A young company sells ocean measurements by subscription: weather, water quality, and passing ships and animals. Crewed research ships cost too much to keep on station for weeks. It needs a solar-powered uncrewed surface vessel that leaves a slipway, crosses to its area, works there unattended and comes home. Other energy sources may help the sun. The first boats must be with paying users within the year, so proven bought units are welcome. This is a premium product: a lost boat costs more than a dear one.

Two people launch it from a road trailer. It works in open salt water, in strong sun, spray and breaking waves, and may be rolled over. Cameras, a weather station, radio and satellite links, navigation lights and a radar transponder need a clear view above the deck. Two water sensors, each 44 mm across, must reach below the surface layer and come up for launching. A self-logging probe of 2 kg, 60 mm across, is lowered on a line.

The maker is a small plastics and light-metal shop. It has no composite laminating, and six boats a year cannot pay for hardened production tools.

| Need | Target or limit |
|---|---|
| Volume | 6 a year |
| Payload | 100 kg, fed with 24 V, 500 W peak |
| Light mass, no fuel or payload | 350 kg |
| Length on trailer | 4.8 m at most |
| Width | 2.55 m at most (road limit) |
| Draft, sensors raised | 0.5 m at most |
| Speed | 3.5 knots cruise, 7 knots top |
| Propulsion | 2.8 kW at 24 V |
| Time at sea | 60 days at cruise, payload mostly asleep |
| Water sensors | at least 0.5 m below the surface |
| Probe depth | 250 m |
| Capsize | contents stay put; boat rights itself |
| Sealing of electrics | IP67 |

---

## Sixty days of energy

By the cube of speed, 2.8 kW at 7 knots becomes 350 W at 3.5 knots. With about 50 W for computer and links, 60 days take 400 W × 1,440 h = 576 kWh. Twelve 100 W panels, at four full hours a day, give 1.2 × 4 × 60 = 288 kWh.

| Source | Result | Verdict |
|---|---|---|
| Sun alone | half the need | too slow, and no reserve |
| Sun and diesel | 288 kWh at about 3 kWh/l is 96 l | 80 kg of fuel |
| Sun, wind and 25 l of diesel | wind must average about 150 W | chosen |

The bank holds 25.6 V × 172 Ah = 4.4 kWh, or 1.6 h at full power. A bought 2.5 kW diesel set covers about eight calm, dark days: 75 kWh / 400 W = 188 h.

## A wide deck on narrow hulls

Twelve panels of 1,109 × 546 mm cover 7.3 m², which fills most of the length and width allowed.

| Layout | For | Against |
|---|---|---|
| One hull with ballast | can right itself | a 2.3 m deck overhangs it far on both sides; ballast costs mass and draft |
| Two hulls | slender, stable under a wide deck | stable upside down too |

I take two hulls, 400 mm wide and 2,040 mm apart between centres. Batteries and most electronics lie to port, engine and fuel to starboard. A centre pod between them carries the payload in its two fore bays, then the keel and winch.

Two cross tubes, 120 × 3 mm, join the hulls. The load case is one hull of 175 kg hanging at 3 g, or pushed up as hard by a wave: 2.6 kN on each tube, 715 mm out from the pod's wall. That is 1.84 kN m on 31,500 mm³, or 58 MPa, against a yield of about 240 MPa. The loaded boat, a wave under one bow and fatigue in salt water still have to be worked out.

## A turbine that must not meet the antennas

A mast turbine would stand among the antennas or shade them. I hang it inside an arch, which guards the rotor and lifts the instruments above it. The price is the arch's shadow, so the fore, mid and aft panels each have their own charger.

The rotor is 1,720 mm across. It clears the plate above it by about 50 mm and the panels below by 56 mm. It needs 720 W from 3.1 kW of wind at 13 m/s, a fair share for cambered sheet blades. A storm load of 300 N, 0.87 m below the screws in the 76 mm post, gives about 28 MPa where the tube is bored and drilled, before the notch at the holes. Fatigue there, and the strength of the PVC crown that carries the post, need sums before release.

## Steering without rudders

Rudders add two shafts, two seals and two drives. The propellers sit 1,020 mm either side of the centre line, so 245 N from one alone turns the boat with 250 N m. Each pod holds a frameless motor on the propeller shaft, with no gearbox. A ring guards each propeller.

| Axis | Needs | Has |
|---|---|---|
| Propeller, 1,200 rpm | 10.8 N m at 7 knots (estimate) | 11 N m rated, 20 peak; 6004 bearings take the thrust, 245 N against about 2.5 kN |
| Keel | foil 5.5 kg × 9.81 × 0.37 m, plus shoe and sensors: about 31 N m | 60 N m worm gearmotor with brake |
| Winch | 2.45 kg × 9.81 × 0.084 m = 2.0 N m | 10 N m worm gearmotor with brake |
| Turbine yaw | turned by the wind | 0.24 m² vane, two 6005 bearings |

The keel is a foil that swings down 90°, between rubber-sleeved stop bars. One extruded section, 140 × 32 mm, serves the keel and both pod struts. The drum holds 300 m of 1.5 mm line.

## Big shells for six boats a year

Closed moulds for 4 m shells can't be repaid by six boats. Vacuum forming needs one plug, and the two hulls share theirs. It asks for draft, rounded edges and a trimmed rim. The arch is hollow and closed, so it is rotationally moulded, in five pieces that each draw from a mould.

| Pieces | Material | Process |
|---|---|---|
| Hulls, lids, decks, centre pod | ASA, 3 to 4 mm | vacuum forming |
| Arch | PVC, 3 mm | rotational moulding |
| Bulkheads, floors, knees, frames, hatches | ASA sheet | laser cutting |
| Trays, cheeks, plates, blades, vane | aluminium 5052-H32 | laser cutting; some folded or rolled |
| Pod barrels, hubs, flanges | aluminium 6061-T6 | turning |
| Cross tubes, turbine post | aluminium 6061-T6 | sawn tube |
| Struts, keel foil | aluminium 6063-T6 | sawn extrusion |
| Shafts; lugs, stays | stainless 316 | turning; laser cutting |
| Propellers, guards, nacelle, keel shoe | PA12 | powder printing |
| Drum, bushes, tube bumpers | acetal | turning |
| Bow caps | EPDM | compression moulding |
| Gaskets | foam; EPDM at the struts | laser cutting |

Point loads need spreading on thin plastic. The cross-tube clamps bolt into tapped backings on 12 mm knees, and each pod strut bolts through a 360 × 170 mm plate.

## Keeping water out and cables short

Batteries, generator, chargers, computer, radio, motors, sensors and lights are bought. Both red battery leads meet at a keyed switch. A fused block feeds a contactor, and behind it all four drives. Each pod draws 1,400 / 24 = 58 A through 16 mm² cable. The stop button drops the contactor and also brakes the turbine.

Cables leave the hulls through glands in the raised plinths and cross under the deck. Motor leads run down a duct in each strut. Arch cables end in a sealed plug, with slack so that the arch can be lifted before unplugging. Fuel, seawater, exhaust and air hoses stay in the starboard hull, but for an air intake high in the arch. Membrane vents let each sealed room breathe.

## Building it, and getting back in

1. Bond bulkheads and backings into the open hull bottoms; bolt on the pods.
2. Load the trays and lower them in; bond on the hull tops and bow caps.
3. Fit keel, winch and frames in the centre pod; pass the tubes through it and clamp on the hulls.
4. Build the arch with its lids, instruments and turbine; lower and latch it.
5. Lay the decks and wire the panels.

The lids are bonded to the arch, so lifting it opens both machinery bays. The mid deck must come off first, because the inboard latches lie under it. One turbine blade is parked upright for this, since the deck has to rise further than the 56 mm under the rotor. The electric brake slows the rotor but can't hold it still, so each blade has an 8 mm hole near its tip. In light wind, with the stop button pressed, a red cord is tied from each lower tip round the arch's front leg, about 250 mm away, by someone outside the arch. The two cords pull against each other and hold both rotor and yaw; only then does anyone reach under the blades. The strut bolts lie below the middle hand hole of each aft hatch.

Nobody's hands go to the plug under an arch that is only held up by others. Four people lift it, and a fifth slides in four timber props, two to a hull. With lids and turbine the arch comes to about 60 kg by estimate, too much for two at the usual 25 kg a head; it must be weighed beforehand. Each prop is 150 mm high and 70 mm thick and lies across the plinth near one of its ends, clear of the latches and of the starboard air hose, which stands above the rim between them; its end plates reach 20 mm past both rims, so it can't slip off sideways. One person still steadies the arch while another works at the plug. Cords and props serve in steps 4 and 5 too, and stay ashore.

## Against the brief

| Target | Verdict |
|---|---|
| 6 a year | suits the tooling; not costed |
| 100 kg payload | floor strength to be tested |
| 24 V, 500 W | met: 21 A on a 25 A fuse |
| 350 kg light | missed: estimated at 397 kg, to be weighed |
| Length 4.8 m | met: about 4.25 m |
| Width 2.55 m | met: 2.44 m |
| Draft 0.5 m | about 0.41 m loaded by estimate; to be measured |
| 3.5 and 7 knots | to be tested; torque margin at 7 knots is only 2%, so hull drag and propeller torque must be calculated first |
| 2.8 kW at 24 V | met: two motors of 1.4 kW |
| 60 days | to be tested; depends on 150 W mean from wind, and more once charging losses and the arch's shadow are counted |
| Sensors 0.5 m down | about 0.64 m at their tips, by the same draft estimate; to be measured |
| Probe to 250 m | met: 300 m of line |
| Contents stay put | to be tested by capsizing with a crane; payload tie-downs and a cradle for the hanging probe aren't in the model yet and must be added |
| Rights itself | missed |
| IP67 | to be tested |
| Clear view above deck | missed for the white light: the weather station's stalk and the two cameras ahead of it hide about 30°, COLREG allows 6°; raise or move the light |
| Launch by two people | not shown; pull on the slipway to be calculated |
| In use within the year | not shown; moulds and tests need dates |

Self-righting is the serious shortfall. The righting lever ends at about 76° by estimate. The sealed arch holds about 161 l, which lifts 165 kg, less than half the boat. Until that changes, a capsized boat needs recovery.

Formed plastic makes the boat heavier than a laminated one would be, but this shop can't laminate; the excess stays open. The keel may be lowered only up to 3.5 knots. The bolt heads in the tube-end bumpers lie in a recess 12 mm deep, 1.5 mm below the acetal; a recess of 5 mm would leave them 5.5 mm proud, to touch first. Against a flat quay the hull's widest line, 32 mm further out, still touches before the bumpers, so fenders are hung there from the lifting lugs.

Next to be done; neither is in the model below yet, and both hold up its release:

1. Fit a gas-inflated righting bag to the arch crown. Its volume, and the strength of arch and latches under its lift, have to be worked out over the full roll; it adds mass.
2. Ask the buyer: accept the 47 kg excess plus the bag, or give up the 50 kg diesel set? Wind must then average 288 kWh / 1,440 h = 200 W, with no reserve.

design.py (build123d, millimetres) builds the pieces and their assembly, and ends with product, the parts list, where each made piece names the folder of its shop programs. Its other words: bodies: what moves as one, the first standing still; joins: how the copies of a body hold; joints: a tree, each at 0 in the pose drawn; couples: gears, screws, belts and cables; cables: drawn only; order: each copy with the way it comes from, and how far; show: about six seconds of the product at work; digs: goes into the ground; yearly: how many are made in a year; spec: the ratings, loads, sizes and flows of such a product; drives: what moves each axis; tools: tool points with their payload; balances: it walks, flies, swims or balances. Part 1 of 5:

FILE: design.py
import functools
import math

from build123d import *


WALL, THIN_WALL = 4, 3  # hulls and centre pod; arch
BOND, EDGE_BOND = 0.2, 0.09  # glue line, and what a trimmed edge leaves for it; the shop fits each bonded edge by hand and fills with a fillet
DRAFT = 3
BASE = (Align.CENTER, Align.CENTER, Align.MIN)

# Hulls
HULL_Y, HULL_HALF, STEM_HALF, TRANSOM_HALF = 1020, 200, 50, 182
BOW, STEM, TRANSOM = -2100, -2030, 2100
KNUCKLE, SHEER, STEM_TOP, TOPSIDE_LEAN = 500, 662, 592, 8
KEEL_LINE, FOREFOOT, RUN = 110, 270, 320  # heights of the bottom: amidships, at the stem, over the pod
END_RAKE, END_R, FOOT_R = 4, 16, 10
CAP_WALL, CAP_ROUND, CAP_TOP_X, CAP_SIDE_X = 6, 60, -1765, -1915
HATCH_XS, HATCH_L, HATCH_W, HATCH_R, HATCH_Z, HATCH_T = (-900, 1750), 560, 220, 40, 694, 5
PORT_D, PORT_PITCH, HATCH_SEAL_T = 126.92, 160, 2  # hand holes under the hatches, for a 5 inch saw
PLINTH_X, PLINTH_L, PLINTH_W, PLINTH_CORNER = 440, 1120, 340, (120, 80)
SEAM_Z, RING_W, SEAL_T, LID_SHOULDER, LID_TOP, LID_STEPS = 758, 20, 4, 842, 893, (50, 66, 28)

# Cross tubes
TUBE_XS, TUBE_Z, TUBE_D, TUBE_WALL, TUBE_L = (-405, 1290), 727, 120, 3, 2320

# Decks
DECK_HALF, DECK_TOP, CAMBER_R, SKIRT_Z = 1150, 940, 12500, 835
NOSE_X, CREASE_X, NOSE_DROOP, FORE_END = -2055, -1420, 3.5, -228
MID_X0, MID_X1, MID_HALF, MID_SKIRT_Z = -218, 995, 846, 850
AFT_X0, AFT_L, AFT_TOP, AFT_TILT, AFT_SKIRT = 1016, 1135, 912, 5.2, 98
DECK_WALLS, DECK_EDGE_RS = {"fore": 3.5, "mid": 3, "aft": 3, "tail": 3}, {"fore": 20, "mid": 16, "aft": 16}
PANEL_L, PANEL_W, PANEL_T, PANEL_PITCH = 1109, 546, 2, 555

# Centre pod
POD_NOSE, POD_TAIL, POD_HALF, POD_RIM, POD_FLOOR, POD_LIP = -1995, 1930, 320, 812, 550, 535
POD_LEAN, POD_BILGE_R = 10, 60
WELL_X0, WELL_X1, WELL_HALF = -160, 935, 48

# Arch: x against s, the distance along its inner face from the port sole
ARCH_R, ARCH_T, SPRING_Z, ARCH_OUTER_R, ARCH_INNER_R = 970, 100, 1825, 42, 9
ARCH_FRONT, HOOP_AFT, ARCH_SPLIT, ARCH_TOE, SILL_Z = 90, 205, 223, -78, 975
ARCH_CORNER_RS = {"front": 1.2, "rear": 2.2}  # the powder rounds the inside corners
ARCH_JOINT_Z, JOINT_WAY_D, WAIST_WAY_X, CROWN_WAY_X = 1870, 56, 280, 556
LEG = SPRING_Z - LID_TOP
CROWN_S = LEG + ARCH_R * math.pi / 2
ARCH_HEEL, ARCH_WAIST, ARCH_CROWN = 745, 338, 750  # its aft edge
LINER_T, LINER_INSET = 1.5, 12
LINER_END = 85
SOLE_BOLT_XS, SOLE_WAY_X, SOLE_WAY_D, FOOT_PLATE_T = (20, 240, 355, 470, 690), 595, 50, 5
INTAKE_X, INTAKE_Z, INTAKE_D, LIGHT_X, LIGHT_Z = 272, 1750, 40, 258, 1815
BAND_SS, BAND_W, BAND_T, BAND_EAR, BAND_BOLT_OUT = (390, 1140), 40, 14, 24, 13
CROWN_X, CROWN_L, CROWN_W, CROWN_TOP = 435, 410, 280, 2965
CAP_TOP, CROWN_LID_INSET, CROWN_LAND = CROWN_TOP - WALL - HATCH_SEAL_T, 15, 23  # the lid comes off with all that stands on it
CROWN_Z = SPRING_Z + ARCH_R + ARCH_T
JUNCTION_AT, JUNCTION_SIZE = (520, 62), (110, 70, 26)
COMPASS_AT, COMPASS_SIZE = (348, 70), (50, 36, 20)  # under the crown's lid, far from the battery leads, the engine and the motors
STUDS = {"Camera": [(286, 60), (292, -45)], "Satellite antenna": [(385, 0)], "Weather station": [(480, -20)], "Masthead light": [(585, -35)]}
SIDE_CAMERA_AT = (440, -CROWN_W / 2, 2920)
ANTENNAS = {"Radar transponder": (425, -22.5), "Whip antenna": (168, 23.5), "Stub antenna": (172, 15), "GNSS antenna": (176, 5.5)}  # x, and degrees round the arch from the crown

# Inside the hulls
BULKHEAD_T, BULKHEAD_XS = 5, {"fore": -1400, "mid": -295, "aft": 1175}
FLOOR_T, FLOOR_XS = 10, {"fore": -100, "aft": 420}
TRAY_X0, TRAY_X1, TRAY_W, TRAY_H, TRAY_T, TRAY_Z = -278, 752, 240, 30, 3, 215
TRAY_TOP = TRAY_Z + TRAY_T
TRAY_CLEAT_Y = 85  # the cleats hold each tray to its floors when the boat is on its side or upside down
STATION_XS, LUG_X, LUG_Y, LUG_T = (-60, 425), 195, 70, 8
POST_XS, POST_Y, SHELF_POST_D = (182, 722), 92, 16
SHELF_X0, SHELF_X1, SHELF_W, SHELF_Z, SHELF_T = -60, 770, 280, 520, 4
SHELF_TOP = SHELF_Z + SHELF_T
SEACOCK_X, PUMP_X, PUMP_PITCH, MOUNT_H, CRANK_Z = 182, 685, 44, 25, 125
WATERLOCK_X, WATERLOCK_D, WATERLOCK_H, WATERLOCK_STUB = POST_XS[1], 110, 216, 28  # it lies under the exhaust elbow, and takes the water that runs back when the engine stops
ROW = 70
UNITS = {  # length, width, height; places on the shelf; ears along x or y
    "Solar charger": ((80, 100, 55), [(30, ROW), (120, ROW), (245, ROW)], "y"),
    "Turbine regulator": ((80, 100, 55), [(335, ROW)], "y"),
    "Computer": ((170, 110, 70), [(55, -ROW)], "x"),
    "Fuse block": ((200, 100, 50), [(320, -ROW)], "x"),
    "Contactor": ((60, 60, 70), [(500, -ROW)], "y"),
    "Radio": ((110, 100, 40), [(630, -ROW)], "x"),
}
EAR, EAR_T = 8, 3
BOARD_AT, BOARD_L, BOARD_W, BOARD_T, BOARD_INSET, STANDOFF_H = (520, ROW + 10), 120, 80, 1.6, 5, 12
CONTROLLER_Z, CONTROLLER_PITCH, BULKHEAD_GLAND_Z, BULKHEAD_GLAND_Y, HEAT_PLATE_T = 440, 110, 585, 45, 3
GLAND_Z, GLAND_D, SMALL_GLAND_D, EXHAUST_X, EXHAUST_D, FILLER_X = 708, 25, 16, 750, 38, 50
GLAND_XS = {"fore solar": 26, "keel sensors": 76, "mid solar": 126, "payload": 228, "aft solar": 258, "keel": 288, "winch": 318, "generator": 356, "drive": 400, "control": 560, "bilge": 820}
CROSSING, THICK_LINES = ("generator", "drive", "control", "bilge"), ("generator", "drive", "bilge")
GLAND_DS = (GLAND_D, SMALL_GLAND_D)
SHELF_WAY_D, WASHER_T = 24, 1.6
BREATHER_HOLE, CROWN_BREATHER = SMALL_GLAND_D + 0.5, (410, 76)  # each sealed room breathes through a membrane, so that sun and cold leave its shell unloaded

# Latches, clamps and deck frames
LATCH_XS, LATCH_CORNER, LATCH_PITCH = (140, 395, 650), 40, 26
INBOARD_LATCH_X = 480  # it draws the lid's inboard side onto the gasket; it lies under the mid deck, which comes off before the arch
CLAMP_YS, CLAMP_T, CLAMP_HALF, CLAMP_BOLT_X, CLAMP_EAR, CLAMP_BAND, CLAMP_GAP = (-70, 70), 20, 85, 75, 16, 8, 0.5
SADDLE_HALF, SADDLE_BOLT_X, SADDLE_FOOT, BACKING_W, BACKING_T = 108, 97, 15, 26, 20  # the backings are tapped blind, so no water follows the bolts
KNEE_T, KNEE_WAY, KNEE_WAY_Z = 12, 62, 603
LUG_PLATE_T, LUG_RISE, BUMPER_D, BUMPER_T, BUMPER_SEAT, DISC_D, DISC_T = 6, 112, 128, 22, 10, 56, 3  # the seat lies deep enough to sink the bolt's head
FRAME_T, FRAME_XS = 6, {"fore": (-1380, -850, -300), "mid": (-180, 945), "aft": (1390,), "tail": (1790,)}
INNER_CLEAT_Y = PANEL_PITCH / 2  # over the walls of the centre pod, where the frames are stiff, these hold the decks fore and aft
CLEAT_YS, CLEAT_SIZE, CLEAT_DROP = {"fore": (PANEL_PITCH, INNER_CLEAT_Y), "mid": (700, INNER_CLEAT_Y), "aft": (780,), "tail": (220,)}, (20, 50, 30), 17
FRAME_WAY_Y, FRAME_WAY_Z, FRAME_GAP, CLEAT_GAP, CLEAT_PITCH = 100, 798, 0.6, 0.25, 32
BEAM_XS, BEARER_X, BEARER_W, PANEL_RISE = (195, 600), 1950, 190, 0.45  # the panels lie on the heads of their rivet nuts
STAY_X, STAY_Y, STAY_Z, STAY_L, STAY_LEAN, STAY_W, STAY_T, STAY_PAD = -1425, 1156.4, 620, 232, 0.47, 28, 2, 6
CELL, CELL_PITCH, PANEL_MARGIN, PANEL_BOX = 125, 127, 11, (36, 50, 10)

# Keel and winch, with the same shaft and cheeks and one size of gearmotor
KEEL_X, WINCH_X, SHAFT_Z, SHAFT_D, GEARMOTOR_PITCH = -60, 1490, 680, 20, 64
CHEEK_Y, CHEEK_T, CHEEK_W, CHEEK_TOP, CHEEK_FOOT, CHEEK_BEND_R, CHEEK_SCREWS = 60, 6, 176, 108, 62, 9, (70, 106)
STOPS, STOP_D, BUFFER_D, BUFFER_L = [(-76, -90), (76, 95)], 16, 22, 50  # x and z from the shaft: they tie the cheeks, and catch the keel just past each end of its swing
RAIL_X0, RAIL_X1, RAIL_W, RAIL_T = -140, 460, 36, 10  # from the shaft; they spread the keel's torque along the floor
HUB_HALF, HUB_D, HUB_PIN_Y, OUTPUT_PIN_Y = 56.7, 44, -45, 141
DRUM_R, DRUM_CORE_R, DRUM_W, FULL_LINE_R = 90, 40, 40, 84  # it holds 300 m of 1.5 mm line
LINE_D = DRUM_CORE_R + FULL_LINE_R  # across the middle layer
FOIL_CHORD, FOIL_T, FOIL_PORTS, FOIL_DUCT = 140, 32, (22, 70), 95  # one extruded section, for the keel and the pods
FOIL_HOLES = [(FOIL_PORTS[0], 9), (46, 20), (FOIL_PORTS[1], 9), (FOIL_DUCT, 14)]
KEEL_L, KEEL_ROOT, KEEL_PIVOT, SHOE_L, SHOE_SOCKET, SENSOR_D, SENSOR_L = 830, 45, 60, 150, 50, 44, 110
PROBE_TOP = 528

# Propeller pods, along their own z from the nose aft
POD_X, POD_Z, POD_FLAT, STRUT_Z, STRUT_PAD = 1640, 150, 54, 55, 3
POD_PLATE_L, POD_PLATE_W, POD_PLATE_R, POD_PLATE_T, POD_PLATE_BOND = 360, 170, 40, 4, 0.5  # bedded in elastic glue, the backing spreads the strut's moment out to the bilges
POD_WAY_D = 20  # for the bush that keeps the motor's cable off the backing's edge
POD_PIN_Z, TURBINE_PIN_Z = 165, -52.5  # through the collars of the magnet rotors
POD_BEARINGS, POD_STATOR, POD_SEALS, POD_SCREW_Z, POD_RING_Z = (128, 254), 172, (320, 327), 274, 261
PROP_Z, PROP_HUB_L, PROP_R, PROP_PITCH, PROP_PIN_Z, GUARD_R = 338, 46, 128, 260, 344, 150

# Wind turbine, about the crossing of its axes
TURBINE_X, TURBINE_Z, TURBINE_YAW, ROTOR_TURN = 230, 1858, -6, -4
POST_D, POST_WALL, POST_Z, FLANGE_T, POST_BOLT, PLUG_L, TOP_PLUG_L, POST_SEAT_R = 76, 3, 213, 10, 45, 40, 60, 35.5
PAD_X1, PAD_W, PAD_T, PAD_LIP, POST_PLATE_T, PAD_WAY_D = 330, 160, 13, 4, 12, 60  # the pad reaches the walls of the arch, which carry the post
PAD_SCREW_IN, PAD_SCREW_Y = 17, 64  # the plate is screwed up through the pad, close beside those walls
POST_TOP = SPRING_Z + ARCH_R - PAD_T - POST_PLATE_T - FLANGE_T - TURBINE_Z
POST_SCREW_ZS = (POST_Z + PLUG_L / 2, POST_TOP - TOP_PLUG_L / 2)
YAW_BEARINGS, ROTOR_BEARINGS, TURBINE_STATOR, TURBINE_SCREW_Z, SLEEVE_SCREW_Z, PLATE_BACK = (150, 194), (-112, -46), -88, -38, 178, -19
SPIDER_Z, SPIDER_T, SPIDER_BEND_R, SPIDER_FOLD, SPIDER_TAB, SPIDER_PCD, HUB_PIN_Z = -158, 8, 12, -30, (105, 185, 46), 60, -132
BLADE_PITCH, BLADE_SEAT, BLADE_BOLT_RS, BLADE_T, BLADE_LAND, BLADE_CAMBER_R = 20, 28, (123, 167), 3, 22, 450
BLADE_ROOT, BLADE_TIP, BLADE_CHORDS, SPIDER_ARM = 98, 860, (190, 92, 58), 54
TIE_R, TIE_D = 830, 8  # a hole near each blade's tip, for the cords that hold rotor and yaw still
SPIDER_RELIEF_R, SPIDER_BULGE, SPIDER_BULGE_R = 12, 14, 150  # a round relief ends each fold, and the arm swells behind it
BLADE_SKEW = 12  # the blade lies askew on its camber, which twists it to 4 degrees at the tip: about 720 W at 13 m/s
VANE_T, VANE_BOLTS = 3, [(124, 36), (124, -36), (156, 0)]
VANE = [(102, -70), (102, 84, 6), (84, 96, 8), (330, 578, 10), (443, 577, 10), (590, -50, 14), (256, -149, 14), (118, -143, 10)]

# Turned pieces: (radius, z) along the outside and along the bore; a third number is the radius of the arc that ends there
TURNED = {
    "pod_housing": ([(12, 0), (58, 62, 66), (58, 283.5), (57.5, 284)], [(0, 125), (17, 125), (17, 128), (21, 128), (21, 139.5), (21.5, 140), (49, 140), (49, 172), (52, 172), (52, 282), (52.8, 284)]),
    "pod_tail_cap": ([(51, 254), (51.96, 256), (51.96, 284), (58, 284), (58, 288), (28, 334, 110)], [(21.5, 254), (21, 254.5), (21, 266), (17, 266), (17, 269), (11, 269), (11, 320), (16, 320), (16, 333), (16.5, 334)]),
    "propeller_shaft": ([(9.4, 128.5), (10.005, 129.5), (10.005, 140.1), (12, 140.1), (12.5, 141), (12.5, 253.4), (12, 253.9), (10.005, 253.9), (10.005, 267), (9.97, 268), (9.97, 336), (9.4, 338), (8, 338), (8, 382.5), (7.5, 383), (6, 383), (6, 417), (5, 418)], []),
    "stator_housing": ([(30, -122), (70, -94, 70), (70, -30.5), (69.5, -30)], [(16.5, -122), (16, -121), (16, -115), (13.25, -115), (13.25, -113), (17, -113), (17, -112), (21, -112), (21, -100.5), (21.5, -100), (58, -100), (61, -96), (61, -88), (64, -88), (64, -31.8), (64.8, -30)]),
    "bearing_plate": ([(63.2, -50), (63.97, -49), (63.97, -30), (70, -30), (70, PLATE_BACK - 1), (69, PLATE_BACK)], [(59, -50), (59, -46), (21.5, -46), (21, -45.5), (21, -34), (17, -34), (17, -32), (0, -32)]),
    "rotor_shaft": ([(5, -172), (6, -171), (6, -149.8), (9.4, -149.8), (9.98, -149), (9.98, -114), (10.005, -113), (10.005, -99.9), (12, -99.9), (12.5, -99), (12.5, -46.6), (12, -46.1), (10.005, -46.1), (10.005, -35.5), (9.4, -34.5)], []),
    "rotor_hub": ([(39.5, -150), (40, -149.5), (40, -140.5), (39.5, -140), (20, -140), (20, -124.5), (19.5, -124)], [(10.5, -150), (10, -149.5), (10, -124.5), (10.5, -124)]),
    "yaw_spindle": ([(9, 132), (10, 133), (10, 150.5), (12, 150.5), (12.49, 151.5), (12.49, 206), (15.5, 206), (15.5, 209), (42, 209), (42, 212), (41, 213), (35.45, 213), (35.45, 252), (34.5, 253)], [(6, 132), (6, 216), (27, 216), (27, 252.5), (27.5, 253)]),
    "yaw_sleeve": ([(31.3, 150), (31.9, 151), (31.9, 205.5), (31.4, 206)], [(24, 150), (23.5, 150.5), (23.5, 162), (21, 162), (21, 194), (23.5, 194), (23.5, 205.5), (24, 206)]),
    "yaw_spacer": ([(15.2, 162), (15.5, 162.3), (15.5, 193.7), (15.2, 194)], [(12.9, 162), (12.6, 162.3), (12.6, 193.7), (12.9, 194)]),
    "post_flange": ([(34.5, -TOP_PLUG_L), (35.45, 1 - TOP_PLUG_L), (35.45, 0), (79.5, 0), (80, 0.5), (80, FLANGE_T - 0.5), (79.5, FLANGE_T)], [(26.5, -TOP_PLUG_L), (26, 0.5 - TOP_PLUG_L), (26, FLANGE_T - 1), (27, FLANGE_T)]),
    "tube_plug": ([(56, -30), (56.9, -29), (56.9, 0), (60, 0), (60, 2.5), (59.5, 3)], [(50, -30), (50, -22), (6, -22), (6, 3)]),
    "tube_bumper": ([(BUMPER_D / 2 - 1, 0), (BUMPER_D / 2, 1), (BUMPER_D / 2, BUMPER_T - 8), (BUMPER_D / 2 - 8, BUMPER_T, 8)], [(6.5, 0), (6.5, BUMPER_SEAT), (DISC_D / 2 + 1, BUMPER_SEAT), (DISC_D / 2 + 1, BUMPER_T)]),
    "drive_shaft": ([(9.2, -70), (9.98, -69), (9.98, 149), (9.2, 150)], []),
    "keel_hub": ([(17.5, -HUB_HALF), (17.5, -54), (21.4, -54), (21.9, -53), (21.9, 53), (21.4, 54), (17.5, 54), (17.5, HUB_HALF)], [(10.5, -HUB_HALF), (10, 0.5 - HUB_HALF), (10, HUB_HALF - 0.5), (10.5, HUB_HALF)]),
    "winch_drum": ([(17.5, -HUB_HALF), (17.5, -54), (22, -54), (22, -28), (DRUM_R - 1, -28), (DRUM_R, -27), (DRUM_R, 27), (DRUM_R - 1, 28), (22, 28), (22, 54), (17.5, 54), (17.5, HUB_HALF)], [(10.5, -HUB_HALF), (10, 0.5 - HUB_HALF), (10, HUB_HALF - 0.5), (10.5, HUB_HALF)]),
    "shaft_bush": ([(16.6, -3), (17, -2.6), (17, 0), (12.55, 0), (12.55, CHEEK_T - 0.8), (12.1, CHEEK_T - 0.2)], [(10.5, -3), (10.08, -2.5), (10.08, CHEEK_T - 0.2)]),
}
GROOVES = {"pod_tail_cap": [(49.7, POD_RING_Z, 4)], "bearing_plate": [(61.7, -45, 4), (68, -25, 4)], "yaw_sleeve": [(30, 166, 4)], "winch_drum": [(DRUM_CORE_R, 0, DRUM_W)]}  # floor radius, middle, width
THREADS = {"propeller_shaft": (12, 1.75, 418, 386), "rotor_shaft": (12, 1.75, -172, -153.2), "yaw_spindle": (20, 1.5, 132, 147.8)}  # diameter, pitch, from the end, to


def tan(degrees):
    return math.tan(math.radians(degrees))


def ease(x, x0, x1):
    """0 before x0, 1 past x1, and fair between."""
    t = min(max((x - x0) / (x1 - x0), 0), 1)
    return t ** 3 * (10 - 15 * t + 6 * t * t)


def block(x0, x1, y0, y1, z0, z1):
    return Solid.make_box(x1 - x0, y1 - y0, z1 - z0, Plane((x0, y0, z0)))


def slab(z0, z1):
    return block(-2500, 2500, -1500, 1500, z0, z1)


def rod(d, start, way, length):
    return Solid.make_cylinder(d / 2, length, Plane(start, z_dir=way))


def rounded_outline(corners):
    """A flat face through corners (u, v) or (u, v, radius)."""
    with BuildSketch() as outline:
        with BuildLine():
            Polyline(*[c[:2] for c in corners], close=True)
        make_face()
        for c in corners:
            if len(c) > 2:
                fillet(outline.vertices().sort_by_distance((*c[:2], 0))[0], c[2])
    face = outline.face()
    return face if face.normal_at().Z > 0 else -face


def grown(face, by):
    return Face(face.outer_wire().offset_2d(by)) if abs(by) > 1e-6 else face


def frustum(face, z, z0, z1, lean, inset=0):
    """The solid from z0 to z1 whose section at z is face, leaning in as it rises, less inset on every side."""
    return Solid.make_loft([Pos(0, 0, h) * grown(face, (z - h) * tan(lean) - inset / math.cos(math.radians(lean))).outer_wire() for h in (z0, z1)], ruled=True)


def edges_of(solid, test):
    """The edges between the faces that pass the test and those that don't."""
    chosen = [e for f in solid.faces() if test(f) for e in f.edges()]
    return [e for e in chosen if sum(e.is_same(o) for o in chosen) == 1]


def blended(body, boss, radius):
    """A boss on a body, with a fillet round its foot."""
    whole = body.fuse(boss)
    return whole.fillet(radius, [e for e in whole.edges() if all(s.shell().distance_to(e @ 0.5) < 0.01 for s in (boss, body))])


# ---------------------------------------------------------------- hull lines
def half_breadth(x):
    bow, stern = max(-200 - x, 0) / (-200 - STEM), max(x - 700, 0) / (TRANSOM - 700)
    return HULL_HALF - (HULL_HALF - STEM_HALF) * bow ** 2.6 - (HULL_HALF - TRANSOM_HALF) * stern ** 2.6


def topside(x):
    """Height over the knuckle, lean and corner radius of the hull top."""
    height = SHEER - KNUCKLE - (SHEER - STEM_TOP) * (max(-1200 - x, 0) / (-1200 - STEM)) ** 2.6
    return height, tan(TOPSIDE_LEAN), 20 + 12 * ease(x, STEM, -1200)


def underside(x):
    """Depth under the knuckle, lean and bilge radius of the hull bottom."""
    rise = (FOREFOOT - KEEL_LINE) * (max(200 - x, 0) / (200 - STEM)) ** 2.6 + (RUN - KEEL_LINE) * ease(x, 550, 1600)
    fullness = (half_breadth(min(x, 0)) - STEM_HALF) / (HULL_HALF - STEM_HALF)
    return KNUCKLE - KEEL_LINE - rise, 0.07 + 0.14 * fullness + 0.08 * ease(x, 300, 1600), 22 + 60 * fullness - 22 * ease(x, 550, 1600)


def hull_lines(x, side, inset):
    """Half breadth, height, lean and corner radius above (1) or below (-1) the knuckle, inset from the skin."""
    lines = topside if side > 0 else underside
    height, lean, radius = lines(x)
    slope = lambda f: (f(x + 1) - f(x - 1)) / 2
    flare = slope(lambda u: half_breadth(u) - lines(u)[1] * height / 2)
    half = half_breadth(x) - inset * math.sqrt(1 + lean ** 2 + flare ** 2)
    height -= inset * math.hypot(1, slope(lambda u: lines(u)[0]))
    return half, height, lean, radius - inset


def hull_section(x, side, inset):
    """The section runs on past the knuckle, where the shell is trimmed."""
    half, height, lean, radius = hull_lines(x, side, inset)
    past, top = 20 + inset, half - lean * height
    corners = [(-half - lean * past, -past), (half + lean * past, -past), (top, height, radius), (-top, height, radius)]
    return Plane((x, 0, KNUCKLE), x_dir=(0, side, 0), z_dir=(1, 0, 0)) * rounded_outline(corners).outer_wire()


@functools.cache
def hull_body(side, inset=0):
    stations = [STEM - 30 + (TRANSOM - STEM + 60) * k / 29 for k in range(30)]
    body = Solid.make_loft([hull_section(x, side, inset) for x in stations])
    for x, way in ((STEM, -1), (TRANSOM, 1)):
        end = Plane((x, 0, KNUCKLE), z_dir=(way, 0, side * tan(END_RAKE))).offset(-inset)
        body = body.split(end, Keep.BOTTOM)
        face = body.faces().filter_by(end)[0]
        body = body.fillet(END_R - inset, [e for e in face.edges() if side * (e.center().Z - KNUCKLE) > 0])
    return body


def plinth_plan():
    a, b, (ca, cb) = PLINTH_L / 2, PLINTH_W / 2, PLINTH_CORNER
    quarter = [(a, b - cb), (a - ca, b)]
    points = quarter + [(-u, v) for u, v in quarter[::-1]]
    return [(PLINTH_X + u, v) for u, v in points + [(-u, -v) for u, v in points]]


def plinth_face():
    return rounded_outline([(*p, 16) for p in plinth_plan()])


def hatch_face():
    return rounded_outline([(u * HATCH_L / 2, v * HATCH_W / 2, HATCH_R) for u, v in ((1, 1), (-1, 1), (-1, -1), (1, -1))])


@functools.cache
def hull_top_body(inset=0):
    """The hull top with its plinth and hatch coamings; the plinth's dome is trimmed off."""
    dome = frustum(plinth_face(), SEAM_Z, SHEER - 60, SEAM_Z + 20 - inset, DRAFT, inset)
    coaming = frustum(hatch_face(), HATCH_Z, SHEER - 30, HATCH_Z - inset, DRAFT, inset)
    dome, coaming = (s.fillet(14 - inset, s.edges().group_by(Axis.Z)[-1]) for s in (dome, coaming))
    body = hull_body(1, inset)
    for boss in (dome, *[Pos(x, 0, 0) * coaming for x in HATCH_XS]):
        body = blended(body, boss, FOOT_R + inset)
    return body


def plinth_normals():
    plan = [Vector(p) for p in plinth_plan()]
    return [(b - a).normalized().cross(Vector(0, 0, 1)) for a, b in zip(plan, plan[1:] + plan[:1])]


@functools.cache
def lid_body(inset=0):
    def level(z, steps):
        """The plinth's plan at that height, with its corner, side and end faces stepped in."""
        lines = [(n, n.dot(Vector(p)) + (SEAM_Z - z) * tan(DRAFT) - steps[k]) for n, p, k in zip(plinth_normals(), plinth_plan(), (0, 1, 0, 2) * 2)]
        meet = lambda n, a, m, b: ((a * m.Y - b * n.Y) / n.cross(m).Z, (b * n.X - a * m.X) / n.cross(m).Z, z)
        return Wire.make_polygon([meet(*lines[k - 1], *lines[k]) for k in range(8)])
    body = Solid.make_loft([level(SEAM_Z - 30, (0, 0, 0)), level(LID_SHOULDER, (0, 0, 0)), level(LID_TOP, LID_STEPS)], ruled=True)
    body = Solid(Shell([Face(f.outer_wire()) for f in body.faces()]))
    if inset:
        body = body.offset_3d([], -inset, kind=Kind.INTERSECTION)
    return body.fillet(16 - inset, [e for e in body.edges() if e.center().Z > SEAM_Z])


def nose_section(x, grow, full=1):
    """The whole hull's section near the stem, grown all round; full under 1 closes it in."""
    (up, lean_up, r_up), (down, lean_down, r_down) = topside(x), underside(x)
    half, drop = half_breadth(x) + grow, CAP_ROUND * (1 - full)
    side = [((half - lean_down * (down + grow)) * full, drop - down - grow, r_down * full), (half * full, 0, 10 * grow), ((half - lean_up * (up + grow)) * full, up + grow - drop, r_up * full)]
    return Plane((x, 0, KNUCKLE), x_dir=(0, 1, 0), z_dir=(1, 0, 0)) * rounded_outline(side + [(-u, v, r) for u, v, r in side[::-1]]).outer_wire()


@functools.cache
def cap_body():
    """The outside of the rubber nose: the hull's lines grown by its wall, and closed in a round stem."""
    nose = [Pos((BOW - STEM) * math.sin(a) / math.sin(1.4), 0, 0) * nose_section(STEM, CAP_WALL, math.cos(a)) for a in (1.4, 1.1, 0.8, 0.5)]
    return Solid.make_loft(nose + [nose_section(STEM + 32 * k, CAP_WALL) for k in range(10)])


@functools.cache
def cap_socket():
    socket = Solid.make_loft([nose_section(STEM - 10 + 55 * k, BOND) for k in range(7)])
    for side in (1, -1):
        socket = socket.split(Plane((STEM, 0, KNUCKLE), z_dir=(-1, 0, side * tan(END_RAKE))), Keep.BOTTOM)
    return socket


def cap_hollow():
    """The air cushion ahead of the stem"""
    rows = [((BOW + 11 - STEM) * math.sin(a) / math.sin(1.3), 0.88 * math.cos(a)) for a in (1.3, 1, 0.7, 0.35)] + [(24, 0.88)]
    return Solid.make_loft([Pos(x, 0, 0) * nose_section(STEM, 1, full) for x, full in rows], ruled=True)


def cap_zone():
    """What lies ahead of the cap's edge."""
    side = rounded_outline([(BOW - 40, 180), (CAP_SIDE_X, 180), (CAP_SIDE_X, 566, 100), (CAP_TOP_X, 612, 20), (CAP_TOP_X, 700), (BOW - 40, 700)])
    return Solid.extrude(Plane.XZ.offset(-160) * side, (0, -320, 0))


# ---------------------------------------------------------------- decks and centre pod
def camber(inset):
    """All that lies under a deck's crown, which runs along x through the origin."""
    drop = deck_height(1400, inset)
    arc = Edge.make_three_point_arc((-2500, -1400, drop), (-2500, 0, -inset), (-2500, 1400, drop))
    sides = Wire.make_polygon([(-2500, 1400, drop), (-2500, 1400, -400), (-2500, -1400, -400), (-2500, -1400, drop)], close=False)
    return Solid.extrude(Face(Wire([arc, *sides.edges()])), (5000, 0, 0))


def deck_height(y, inset=0):
    return math.sqrt((CAMBER_R - inset) ** 2 - y * y) - CAMBER_R


FORE_DECK_AT = Pos(0, 0, DECK_TOP)
NOSE_AT = Pos(CREASE_X, 0, 0) * Rot(0, -NOSE_DROOP, 0)
AFT_DECK_AT = Pos(AFT_X0, 0, AFT_TOP) * Rot(0, AFT_TILT, 0)


def deck_plan(deck):
    if deck != "fore":
        x0, x1, half = (MID_X0, MID_X1, MID_HALF) if deck == "mid" else (0, AFT_L, DECK_HALF)
        return rounded_outline([(x0, -half, 30), (x1, -half, 30), (x1, half, 30), (x0, half, 30)])
    shoulder, cheek = (-1992, 600), (-1465, DECK_HALF)
    with BuildSketch() as plan:
        with BuildLine():
            ThreePointArc((shoulder[0], -shoulder[1]), (NOSE_X, 0), shoulder)
            for way in (1, -1):
                ThreePointArc((shoulder[0], way * shoulder[1]), (-1756, way * 912), (cheek[0], way * cheek[1]))
            Polyline(cheek, (FORE_END, DECK_HALF), (FORE_END, -DECK_HALF), (cheek[0], -DECK_HALF))
        make_face()
        for x, radius in ((shoulder[0], 200), (cheek[0], 80), (FORE_END, 45)):
            fillet([v for v in plan.vertices() if abs(v.X - x) < 0.1], radius)
    return plan.face() if plan.face().normal_at().Z > 0 else -plan.face()


SKIRTS = {"fore": SKIRT_Z - DECK_TOP, "mid": MID_SKIRT_Z - DECK_TOP, "aft": -AFT_SKIRT}


@functools.cache
def deck_body(deck, inset=0):
    skirt = SKIRTS[deck]
    body = (frustum(deck_plan(deck), skirt, skirt - 22 - inset, 10, DRAFT, inset) & camber(inset)).solid()
    if deck == "fore":
        body = (body & (NOSE_AT * camber(inset))).solid()
        for way in (1, -1):
            opening = rounded_outline([(-1470, way * 610, 36), (-1470, way * 1055, 36), (-1895, way * 610, 36)])
            body = body.cut(frustum(opening, -50, skirt - 40, 10, -12, -inset)).solid()
    return body.fillet(DECK_EDGE_RS[deck] - inset, edges_of(body, lambda f: f.normal_at().Z > 0.9))


@functools.cache
def pod_body(inset=0):
    """The centre pod, with the keel well standing under its floor."""
    half, lean = POD_HALF, POD_LEAN
    plan = rounded_outline([(POD_NOSE - 250, -95, 100), (-1560, -half, 1000), (POD_TAIL + 300, -half, 100), (POD_TAIL + 300, half, 100), (-1560, half, 1000), (POD_NOSE - 250, 95, 100)])
    side = rounded_outline([(POD_NOSE - 100, POD_RIM + 125), (POD_NOSE + 190, POD_FLOOR, 320), (POD_TAIL - 190, POD_FLOOR, 320), (POD_TAIL + 100, POD_RIM + 125)])
    body = frustum(plan, POD_RIM, POD_FLOOR - 20, POD_RIM + 10 + inset, -lean, inset) & Solid.extrude(Plane.XZ.offset(-400) * grown(side, -inset), (0, -800, 0))
    body = body.solid()
    body = body.fillet(POD_BILGE_R - inset, [e for e in edges_of(body, lambda f: abs(f.normal_at().Y) < 0.01) if e.center().Z < POD_RIM])
    slot = rounded_outline([(WELL_X0, -WELL_HALF, 30), (WELL_X1, -WELL_HALF, 30), (WELL_X1, WELL_HALF, 30), (WELL_X0, WELL_HALF, 30)])
    well = frustum(slot, POD_LIP, POD_LIP - 14 + inset, POD_FLOOR + 20, -DRAFT, inset)
    return blended(body, well.fillet(10 - inset, well.edges().group_by(Axis.Z)[0]), FOOT_R + inset)


# ---------------------------------------------------------------- arch
def arch_plane(s):
    """The section plane at s: its x is the boat's, and its y points out from the inner face."""
    angle = min(max((s - LEG) / ARCH_R, 0), math.pi)
    out = Vector(0, -math.cos(angle), math.sin(angle))
    origin = Vector(0, 0, SPRING_Z + min(s - LEG, 2 * CROWN_S - LEG - s, 0)) + out * ARCH_R
    return Plane(origin, x_dir=(1, 0, 0), z_dir=Vector(1, 0, 0).cross(out))


def arch_aft(s, inset=0):
    """x of the arch's aft edge, or of a line that runs inset from it."""
    def at(u):
        u = min(u, 2 * CROWN_S - u)
        if u < LEG:
            return ARCH_WAIST + (ARCH_HEEL - ARCH_WAIST) * (1 - u / LEG) ** 1.7
        return ARCH_WAIST + (ARCH_CROWN - ARCH_WAIST) * math.sin((u - LEG) / ARCH_R) ** 2.3
    return at(s) - inset * math.hypot(1, (at(s + 1) - at(s - 1)) / 2)


def arch_parted(solid, inset, keep):
    """The part of a solid ahead of (0) or behind (-1) that line."""
    def curve(s0, s1, depth, count):
        at = lambda s: arch_plane(s).from_local_coords((arch_aft(s, inset), depth))
        ways = [arch_plane(s).z_dir * -1 if LEG - 1 < s < 2 * CROWN_S - LEG + 1 else at(s + 0.5) - at(s - 0.5) for s in (s0, s1)]
        ways = [w * (s1 - s0) * (1 + depth / ARCH_R * (count > 8)) * math.copysign(1, w.dot(at(s + 1) - at(s))) for w, s in zip(ways, (s0, s1))]
        return Edge.make_spline([at(s0 + (s1 - s0) * k / count) for k in range(count + 1)], ways, parameters=[k / count for k in range(count + 1)], scale=False)
    spans = ((-110, LEG, 6), (LEG, 2 * CROWN_S - LEG, 16), (2 * CROWN_S - LEG, 2 * CROWN_S + 110, 6))
    knife = Shell([Face.make_surface_from_curves(curve(s0, s1, -60, n), curve(s0, s1, ARCH_T + 60, n)) for s0, s1, n in spans])
    parts = solid.split(knife, Keep.ALL)
    return sorted(parts, key=lambda part: part.center().X)[keep]


def arch_ring(inner, outer, z0, x0=-200, x1=950):
    with BuildPart() as ring:
        with BuildSketch(Plane.YZ.offset(x0)):
            for r, mode in ((outer, Mode.ADD), (inner, Mode.SUBTRACT)):
                with BuildLine():
                    Polyline((r, SPRING_Z), (r, z0), (-r, z0), (-r, SPRING_Z))
                    ThreePointArc((-r, SPRING_Z), (0, SPRING_Z + r), (r, SPRING_Z))
                make_face(mode=mode)
        extrude(amount=x1 - x0, dir=(1, 0, 0))
    return ring.solid()


def toe_face():
    """What lies ahead of the arch, in x and s."""
    return rounded_outline([(-400, -100), (ARCH_TOE - 96, -100), (ARCH_FRONT, 175, 190), (ARCH_FRONT, 2600), (-400, 2600)])


def window_face(upper):
    """A window of the port side, in x and s: a straight front, a sill or head, and an arc that closes on the waist."""
    r = ARCH_SPLIT - HOOP_AFT
    waist, end, end_x, splay = (1092, 2000, 556, 0.1) if upper else (712, SILL_Z - LID_TOP, 552, 0.31)
    way = 1 if upper else -1
    b = (end_x, end)
    with BuildSketch() as window:
        with BuildLine():
            Polyline(b, (HOOP_AFT, end), (HOOP_AFT, waist))
            turn = ThreePointArc((HOOP_AFT, waist), (ARCH_SPLIT, waist - way * r), (ARCH_SPLIT + r * math.cos(splay), waist - way * r * math.sin(splay)))
            TangentArc(turn @ 1, b, tangent=turn % 1)
        make_face()
        for x, radius in ((end_x, 60 if upper else 26), (HOOP_AFT, r if upper else 26)):
            fillet(window.vertices().sort_by_distance((x, end, 0))[0], radius)
    return window.face() if window.face().normal_at().Z > 0 else -window.face()


def upper_window(inset):
    """The cutter for the port upper window, whose walls point at the arch's centre."""
    aim = math.radians(36)

    def seen(p, distance):
        angle = (p.Y - LEG) / ARCH_R
        r = distance / math.cos(angle - aim)
        return Vector(p.X, -r * math.cos(angle), SPRING_Z + r * math.sin(angle))

    def curve(edge, distance):
        ways = [(seen(edge @ t + (edge % t) * 0.01, distance) - seen(edge @ t, distance)) * 100 * edge.length for t in (0, 1)]
        return Edge.make_spline([seen(edge @ (k / 8), distance) for k in range(9)], ways, parameters=[k / 8 for k in range(9)], scale=False)

    outline = grown(window_face(True), inset).outer_wire().order_edges()
    return Solid.make_loft([Wire([curve(e, distance) for e in outline]) for distance in (800, 1100)], ruled=True)


def arch_shaped(ring, inset):
    """A ring cut to the arch's edges and windows."""
    across = lambda face: Solid.extrude(Plane.XZ.offset(-1200) * Pos(0, LID_TOP) * face, (0, -2400, 0))
    window = upper_window(inset)
    return arch_parted(ring, inset, 0).cut(across(grown(toe_face(), inset)), across(grown(window_face(False), inset)), window, window.mirror(Plane.XZ)).solid()


@functools.cache
def arch_body(inset=0):
    body = arch_shaped(arch_ring(ARCH_R + inset, ARCH_R + ARCH_T - inset, LID_TOP - 60), inset)
    depth = lambda p: math.hypot(p.Y, max(p.Z - SPRING_Z, 0)) - ARCH_R
    for level, radius in ((ARCH_T - inset, ARCH_OUTER_R), (inset, ARCH_INNER_R)):
        on_face = lambda f: all(abs(depth(e @ 0.5) - level) < 0.01 for e in f.edges())
        body = body.fillet(radius - inset, [e for e in edges_of(body, on_face) if e.center().Z > LID_TOP - 50])
    return (body & slab(LID_TOP + inset, 3000)).solid()


# ---------------------------------------------------------------- places that pieces share
SIDES = (-1, 1)  # port, starboard
UP, DOWN, AFT, FORWARD = Vector(0, 0, 1), Vector(0, 0, -1), Vector(1, 0, 0), Vector(-1, 0, 0)


def toward(at, way, x_dir=None):
    """A place whose z points that way."""
    return Plane(Vector(at), x_dir=x_dir, z_dir=way).location


def way_of(place):
    return Plane(place).z_dir


def hole(place, d, depth, above=1, **more):
    """A hole drilled against the place's z; more: tap and tap_depth, ream, or countersink."""
    return dict(at=place.position + way_of(place) * above, along=-way_of(place), d=d, depth=depth + above, **{k: v + above * (k == "tap_depth") for k, v in more.items()})


def bores(holes):
    cutters = []
    for h in holes:
        d, tip = h.get("ream", h["d"]), h["at"] + h["along"] * h["depth"]
        cutters.append(rod(d, h["at"], h["along"], h["depth"]))
        if h.get("tap_depth", h["depth"]) < h["depth"]:
            cutters.append(Solid.make_cone(d / 2, 0, 0.3 * d, Plane(tip, z_dir=h["along"])))
        if "countersink" in h:
            cutters.append(Solid.make_cone(h["countersink"] / 2 + 0.5, 0, h["countersink"] / 2 + 0.5, Plane(h["at"] - h["along"] * 0.5, z_dir=h["along"])))
        if "tap" in h:
            cutters.append(rod(h["tap"], h["at"], h["along"], h.get("tap_depth", h["depth"])))
    return cutters


def round_about(radius, z, count, first=0):
    """Places on a cylinder about z, facing out."""
    return [Rot(0, 0, first + 360 * k / count) * toward((radius, 0, z), (1, 0, 0)) for k in range(count)]


def corners_of(a, b):
    return [(u * a, v * b) for u in SIDES for v in SIDES]


HULLS = [Pos(0, side * HULL_Y, 0) for side in SIDES]
ALONG_X = Plane((0, 0, 0), x_dir=(0, 1, 0), z_dir=(1, 0, 0)).location  # z aft, y up
ALONG_Y = Plane((0, 0, 0), x_dir=(-1, 0, 0), z_dir=(0, 1, 0)).location  # z to starboard, y up
PODS = [Pos(POD_X, side * HULL_Y, POD_Z) * ALONG_X for side in SIDES]
SHAFTS = [Pos(x, 0, SHAFT_Z) * ALONG_Y for x in (KEEL_X, WINCH_X)]
KEEL = Pos(KEEL_X - KEEL_ROOT, 0, SHAFT_Z - KEEL_PIVOT) * Plane((0, 0, 0), x_dir=(0, 0, 1), z_dir=(1, 0, 0)).location
POST = Pos(TURBINE_X, 0, TURBINE_Z)
YAWED = POST * Rot(0, 0, TURBINE_YAW)
NACELLE = YAWED * ALONG_X
ROTOR = NACELLE * Rot(0, 0, ROTOR_TURN)


def on_plinth(x, y, normal, z=SEAM_Z):
    """A place on the plinth's wall, facing out, with y up the wall."""
    n = Vector(normal)
    return toward(Vector(x, y, z) + n * ((SEAM_Z - z) * tan(DRAFT)), n + UP * tan(DRAFT), UP.cross(n))


def latch_places(side):
    plan, normals = [Vector(p) for p in plinth_plan()], plinth_normals()
    ends = [(sorted(plan[k:k + 2], key=lambda p: abs(p.Y)), normals[k]) for k in (0, 2, 4, 6)]
    corners = [(a + (b - a).normalized() * LATCH_CORNER, n) for (a, b), n in ends]
    return [on_plinth(x, side * PLINTH_W / 2, (0, side, 0)) for x in LATCH_XS] + [on_plinth(p.X, p.Y, n) for p, n in corners] + [on_plinth(INBOARD_LATCH_X, -side * PLINTH_W / 2, (0, -side, 0))]


def inboard(side, x):
    return on_plinth(x, -side * PLINTH_W / 2, (0, -side, 0), GLAND_Z)


def gland_places(side, d):
    return [inboard(side, x) for name, x in GLAND_XS.items() if (side < 0 or name in CROSSING) and (name in THICK_LINES) == (d == GLAND_D)]


def on_arch(x, s, depth):
    """A place on the arch's outer (ARCH_T) or inner (0) face, facing away from it."""
    plane = arch_plane(s)
    return toward(plane.from_local_coords((x, depth)), plane.y_dir * (1 if depth else -1), (1, 0, 0))


def across_deck(x, y, rise=0):
    """A place on a deck's crowned top, in that deck's coordinates."""
    return Pos(x, 0, -CAMBER_R) * Rot(-math.degrees(y / CAMBER_R), 0, 0) * Pos(0, 0, CAMBER_R + rise)


PANELS = {
    "fore": [across_deck(CREASE_X + 8 + PANEL_L / 2, (k - 1.5) * PANEL_PITCH) for k in range(4)],
    "mid": [across_deck((MID_X0 + MID_X1) / 2, (k - 1) * PANEL_PITCH) for k in range(3)],
    "aft": [across_deck(AFT_L / 2, (k - 1.5) * PANEL_PITCH) * Rot(0, 0, 180) for k in range(4)],
}
BOW_PANEL = NOSE_AT * Pos(-PANEL_W / 2 - 2, 0, 0)
DECKS = {"fore": FORE_DECK_AT, "mid": FORE_DECK_AT, "aft": AFT_DECK_AT, "tail": AFT_DECK_AT}


def panel_screws(bow=False):
    spots = [(u * (PANEL_L / 2 - PANEL_MARGIN), v * (PANEL_W / 2 - PANEL_MARGIN)) for u in (-1, 0, 1) for v in SIDES]
    return [across_deck(*(p[::-1] if bow else p), PANEL_T) for p in spots]


def deck_screws(deck):
    return [panel * s for panel in PANELS[deck] for s in panel_screws()] + [BOW_PANEL * s for s in panel_screws(True) if deck == "fore"]


def frame_crown(frame):
    """The height of the deck's crown over that frame's aft face."""
    x = FRAME_XS[frame][0] + FRAME_T
    return DECK_TOP if DECKS[frame] is FORE_DECK_AT else AFT_TOP - (x - AFT_X0) * tan(AFT_TILT)


def cleat_places(frame, x):
    """The middle of each cleat's top edge on the frame; the cleat lies toward the place's +x."""
    ahead = x == FRAME_XS["mid"][0]
    return [Pos(x + FRAME_T * (not ahead), 0, frame_crown(frame)) * across_deck(0, side * y, -DECK_WALLS[frame] - CLEAT_GAP) * Rot(0, 0, 180 * ahead) for y in CLEAT_YS[frame] for side in SIDES]


def cleat_taps(slope):
    return [Rot(0, slope, 0) * Pos(CLEAT_SIZE[0] / 2, v * CLEAT_PITCH / 2, 0) for v in SIDES]


def cleat_screws(deck):
    """Flush with the deck, some of them under the panels."""
    frames = [frame for frame in FRAME_XS if frame == deck or (frame, deck) == ("tail", "aft")]
    return [p * tap * Pos(0, 0, CLEAT_GAP + DECK_WALLS[deck]) for frame in frames for x in FRAME_XS[frame] for p in cleat_places(frame, x) for tap in cleat_taps(AFT_TILT * (deck == "aft"))]


def deck_holes(deck):
    return [hole(p, 6, 10) for p in deck_screws(deck)] + [hole(DECKS[deck].inverse() * p, 4.5, 8, 0, countersink=9) for p in cleat_screws(deck)]


CLEAT_SCREW = toward((0, 0, -CLEAT_DROP), FORWARD)
HATCH_SCREWS = [(u * (HATCH_L / 2 - 26), v * (HATCH_W / 2 - 26)) for u in (-1, -1 / 3, 1 / 3, 1) for v in SIDES]
CROWN_SCREWS = [(CROWN_X + u, v) for u, v in corners_of(CROWN_L / 2 - 27, 96) + corners_of(60, CROWN_W / 2 - 27)]
CLAMP_BOLTS, SADDLE_BOLTS = ([(x + u * reach, y) for x in TUBE_XS for y in CLAMP_YS for u in SIDES] for reach in (CLAMP_BOLT_X, SADDLE_BOLT_X))
STRUT_WAYS = [(POD_X + STRUT_Z + c, d) for c, d in FOIL_HOLES if d < 20]
TRAY_CLEATS = [Pos(x + FLOOR_T, side * TRAY_CLEAT_Y, TRAY_Z) for x in FLOOR_XS.values() for side in SIDES]
TRAY_SCREWS = [tuple((p * tap).position)[:2] for p in TRAY_CLEATS for tap in cleat_taps(0)]
LUGS = [(x + u, v) for x in STATION_XS for u, v in corners_of(LUG_X, LUG_Y)]
SHELF_POSTS = [(x, v * POST_Y) for x in POST_XS for v in SIDES]
BOARD_HOLES = corners_of(BOARD_L / 2 - BOARD_INSET, BOARD_W / 2 - BOARD_INSET)
POST_BOLTS = [(TURBINE_X + u, v) for u, v in corners_of(POST_BOLT, POST_BOLT)]
PAD_SCREWS = [(x, side * PAD_SCREW_Y) for x in (ARCH_FRONT + PAD_SCREW_IN, ARCH_SPLIT - PAD_SCREW_IN, ARCH_SPLIT + PAD_SCREW_IN) for side in SIDES] + [(PAD_X1 - PAD_SCREW_IN, side * PAD_SCREW_IN) for side in SIDES]
PAD_NUTS = [toward((x, y, SPRING_Z + math.sqrt(ARCH_R ** 2 - y * y)), DOWN) for x, y in PAD_SCREWS]
FILLER = on_plinth(FILLER_X, PLINTH_W / 2, (0, 1, 0), GLAND_Z)
BATTERY_SWITCH = on_plinth(PLINTH_X + PLINTH_L / 2, 0, (1, 0, 0), GLAND_Z)  # in the aft wall of the port plinth, under the deck
POST_WAY = (TURBINE_X + 12, -14)
STOP_BUTTON = toward((760, PLINTH_W / 2 - (LID_SHOULDER - SEAM_Z) * tan(DRAFT) - (LID_STEPS[1] + (LID_TOP - LID_SHOULDER) * tan(DRAFT)) / 2, (LID_SHOULDER + LID_TOP) / 2), (0, LID_TOP - LID_SHOULDER, LID_STEPS[1] + (LID_TOP - LID_SHOULDER) * tan(DRAFT)))
INTAKE = on_arch(INTAKE_X, 2 * CROWN_S - INTAKE_Z + LID_TOP, 0)
SIDE_LIGHTS = [toward((LIGHT_X, side * (ARCH_R + ARCH_T), LIGHT_Z), (0, side, 0), (1, 0, 0)) for side in SIDES]
FOOT_SCREWS = [Pos(u * 29, 0, 4) for u in SIDES]
CHEEK_OPENINGS = corners_of(GEARMOTOR_PITCH / 2, GEARMOTOR_PITCH / 2) + [(u * x, z) for x, z in STOPS for u in SIDES]  # it fits either side
CHEEK_FEET = [(x + u, v) for x in (KEEL_X, WINCH_X) for u, v in corners_of(*CHEEK_SCREWS)]
BLADES = [Rot(0, 0, 120 * k) * Pos(SPIDER_FOLD, 0, SPIDER_Z + SPIDER_T + SPIDER_BEND_R) * Rot(0, -BLADE_PITCH, 0) * Pos(BLADE_SEAT, 0, -SPIDER_T - SPIDER_BEND_R) for k in range(3)]
SKEW = Pos(0, sum(BLADE_BOLT_RS) / 2) * Rot(0, 0, -BLADE_SKEW) * Pos(0, -sum(BLADE_BOLT_RS) / 2)


def antenna_place(name):
    x, angle = ANTENNAS[name]
    return on_arch(x, CROWN_S + ARCH_R * math.radians(angle), ARCH_T)


def ears_of(unit):
    (length, width, height), spots, along = UNITS[unit]
    return [(u * (length / 2 + EAR), 0) if along == "x" else (0, u * (width / 2 + EAR)) for u in SIDES]


def stay_place(side):
    return toward((STAY_X, side * STAY_Y, STAY_Z), (0, side, 0), UP) * Rot(0, STAY_LEAN, 0)


def stay_screws(side):
    return [stay_place(side) * Pos(u, 0, STAY_T) for u in (0, STAY_L)]


def hull_top_holes(side):
    holes = [hole(Pos(x + u * PORT_PITCH, 0, HATCH_Z), PORT_D, 10) for x in HATCH_XS for u in (-1, 0, 1)]
    holes += [hole(Pos(x + u, v, HATCH_Z), 7, 8) for x in HATCH_XS for u, v in HATCH_SCREWS]
    holes += [hole(Pos(x, y, SHEER), 9, 8) for x, y in SADDLE_BOLTS]
    holes += [hole(p * Pos(0, -LATCH_PITCH, 0), 9, 8) for p in latch_places(side)]
    holes += [hole(p, d + 0.5, 8) for d in GLAND_DS for p in gland_places(side, d)]
    holes += [hole(p, EXHAUST_D + 0.5, 8) for p in (inboard(1, EXHAUST_X), FILLER) if side > 0]
    holes += [hole(BATTERY_SWITCH, 22.5, 8)] * (side < 0)
    return holes + [hole(Pos(0, -side * HULL_Y, 0) * stay_screws(side)[0], 7, 22)]

def lid_holes(side):
    holes = [hole(p * Pos(0, LATCH_PITCH, 0), 9, 8) for p in latch_places(side)]
    holes += [hole(Pos(x, 0, LID_TOP), 9, 8) for x in SOLE_BOLT_XS] + [hole(Pos(SOLE_WAY_X, 0, LID_TOP), SOLE_WAY_D, 8)]
    return holes + [hole(STOP_BUTTON, 22.5, 8)] * (side > 0)


def arch_piece(point):
    """The moulding that a point of the arch belongs to."""
    side = "Port" if point.Y < 0 else "Starboard"
    return f"{side} arch leg" if point.Z < ARCH_JOINT_Z else "Front hoop" if point.X < ARCH_SPLIT else f"{side} rear hoop"


def arch_holes(piece):
    holes = [hole(toward((x, side * HULL_Y, LID_TOP), DOWN), 11, 8) for x in SOLE_BOLT_XS for side in SIDES]
    holes += [hole(toward((SOLE_WAY_X, side * HULL_Y, LID_TOP), DOWN), SOLE_WAY_D, 8) for side in SIDES]
    holes += [hole(toward((WAIST_WAY_X, side * (HULL_Y + 4), ARCH_JOINT_Z), (0, 0, way)), JOINT_WAY_D, 8) for side in SIDES for way in SIDES]
    holes += [hole(toward((CROWN_WAY_X, 0, CROWN_Z - ARCH_T / 2), (0, way, 0)), JOINT_WAY_D, 8) for way in SIDES]
    holes += [hole(toward((*POST_WAY, SPRING_Z + ARCH_R), DOWN), 12, 8), hole(Pos(*JUNCTION_AT, CROWN_Z), 30, 12), hole(INTAKE, INTAKE_D + 0.5, 8)]
    holes += [hole(toward((ARCH_SPLIT, ARCH_T, CROWN_Z - ARCH_T / 2), (way, 0, 0)), 12, 8) for way in SIDES]  # the front hoop breathes here
    holes += [hole(p, 9, 8) for p in PAD_NUTS] + [hole(p, 12.2, 8) for p in SIDE_LIGHTS] + [hole(antenna_place(name) * s, 7, 12) for name in ANTENNAS for s in FOOT_SCREWS]
    return [h for h in holes if arch_piece(h["at"] + h["along"] * 4) == piece]


ARCH_PIECES = ("Port arch leg", "Starboard arch leg", "Front hoop", "Port rear hoop", "Starboard rear hoop")
CROSS_HOLE = lambda z, radius, d: hole(round_about(radius, z, 1)[0], d - 0.2, 2 * radius + 2, ream=d)
HOLES = {
    "hull_bottom": [hole(toward((x, 0, RUN), DOWN), d, 8) for x, d in STRUT_WAYS] + [hole(toward((SEACOCK_X, 0, KEEL_LINE), DOWN), GLAND_D + 0.5, 8)],
    "port_hull_top": hull_top_holes(-1),
    "starboard_hull_top": hull_top_holes(1),
    "port_lid": lid_holes(-1),
    "starboard_lid": lid_holes(1),
    **{piece.lower().replace(" ", "_"): arch_holes(piece) for piece in ARCH_PIECES},
    "fore_deck": deck_holes("fore") + [hole(FORE_DECK_AT.inverse() * stay_screws(side)[1], 7, 22) for side in SIDES],
    "mid_deck": deck_holes("mid"),
    "aft_deck": deck_holes("aft"),
    "centre_pod": [hole(toward((x, side * POD_HALF, TUBE_Z), (0, side, 0)), TUBE_D + 0.4, 40) for x in TUBE_XS for side in SIDES]
    + [hole(toward((x, y, POD_FLOOR), DOWN), 6.6, 8) for x, y in CHEEK_FEET] + [hole(toward((WINCH_X + LINE_D / 2, 0, POD_FLOOR), DOWN), GLAND_D + 0.5, 8)],
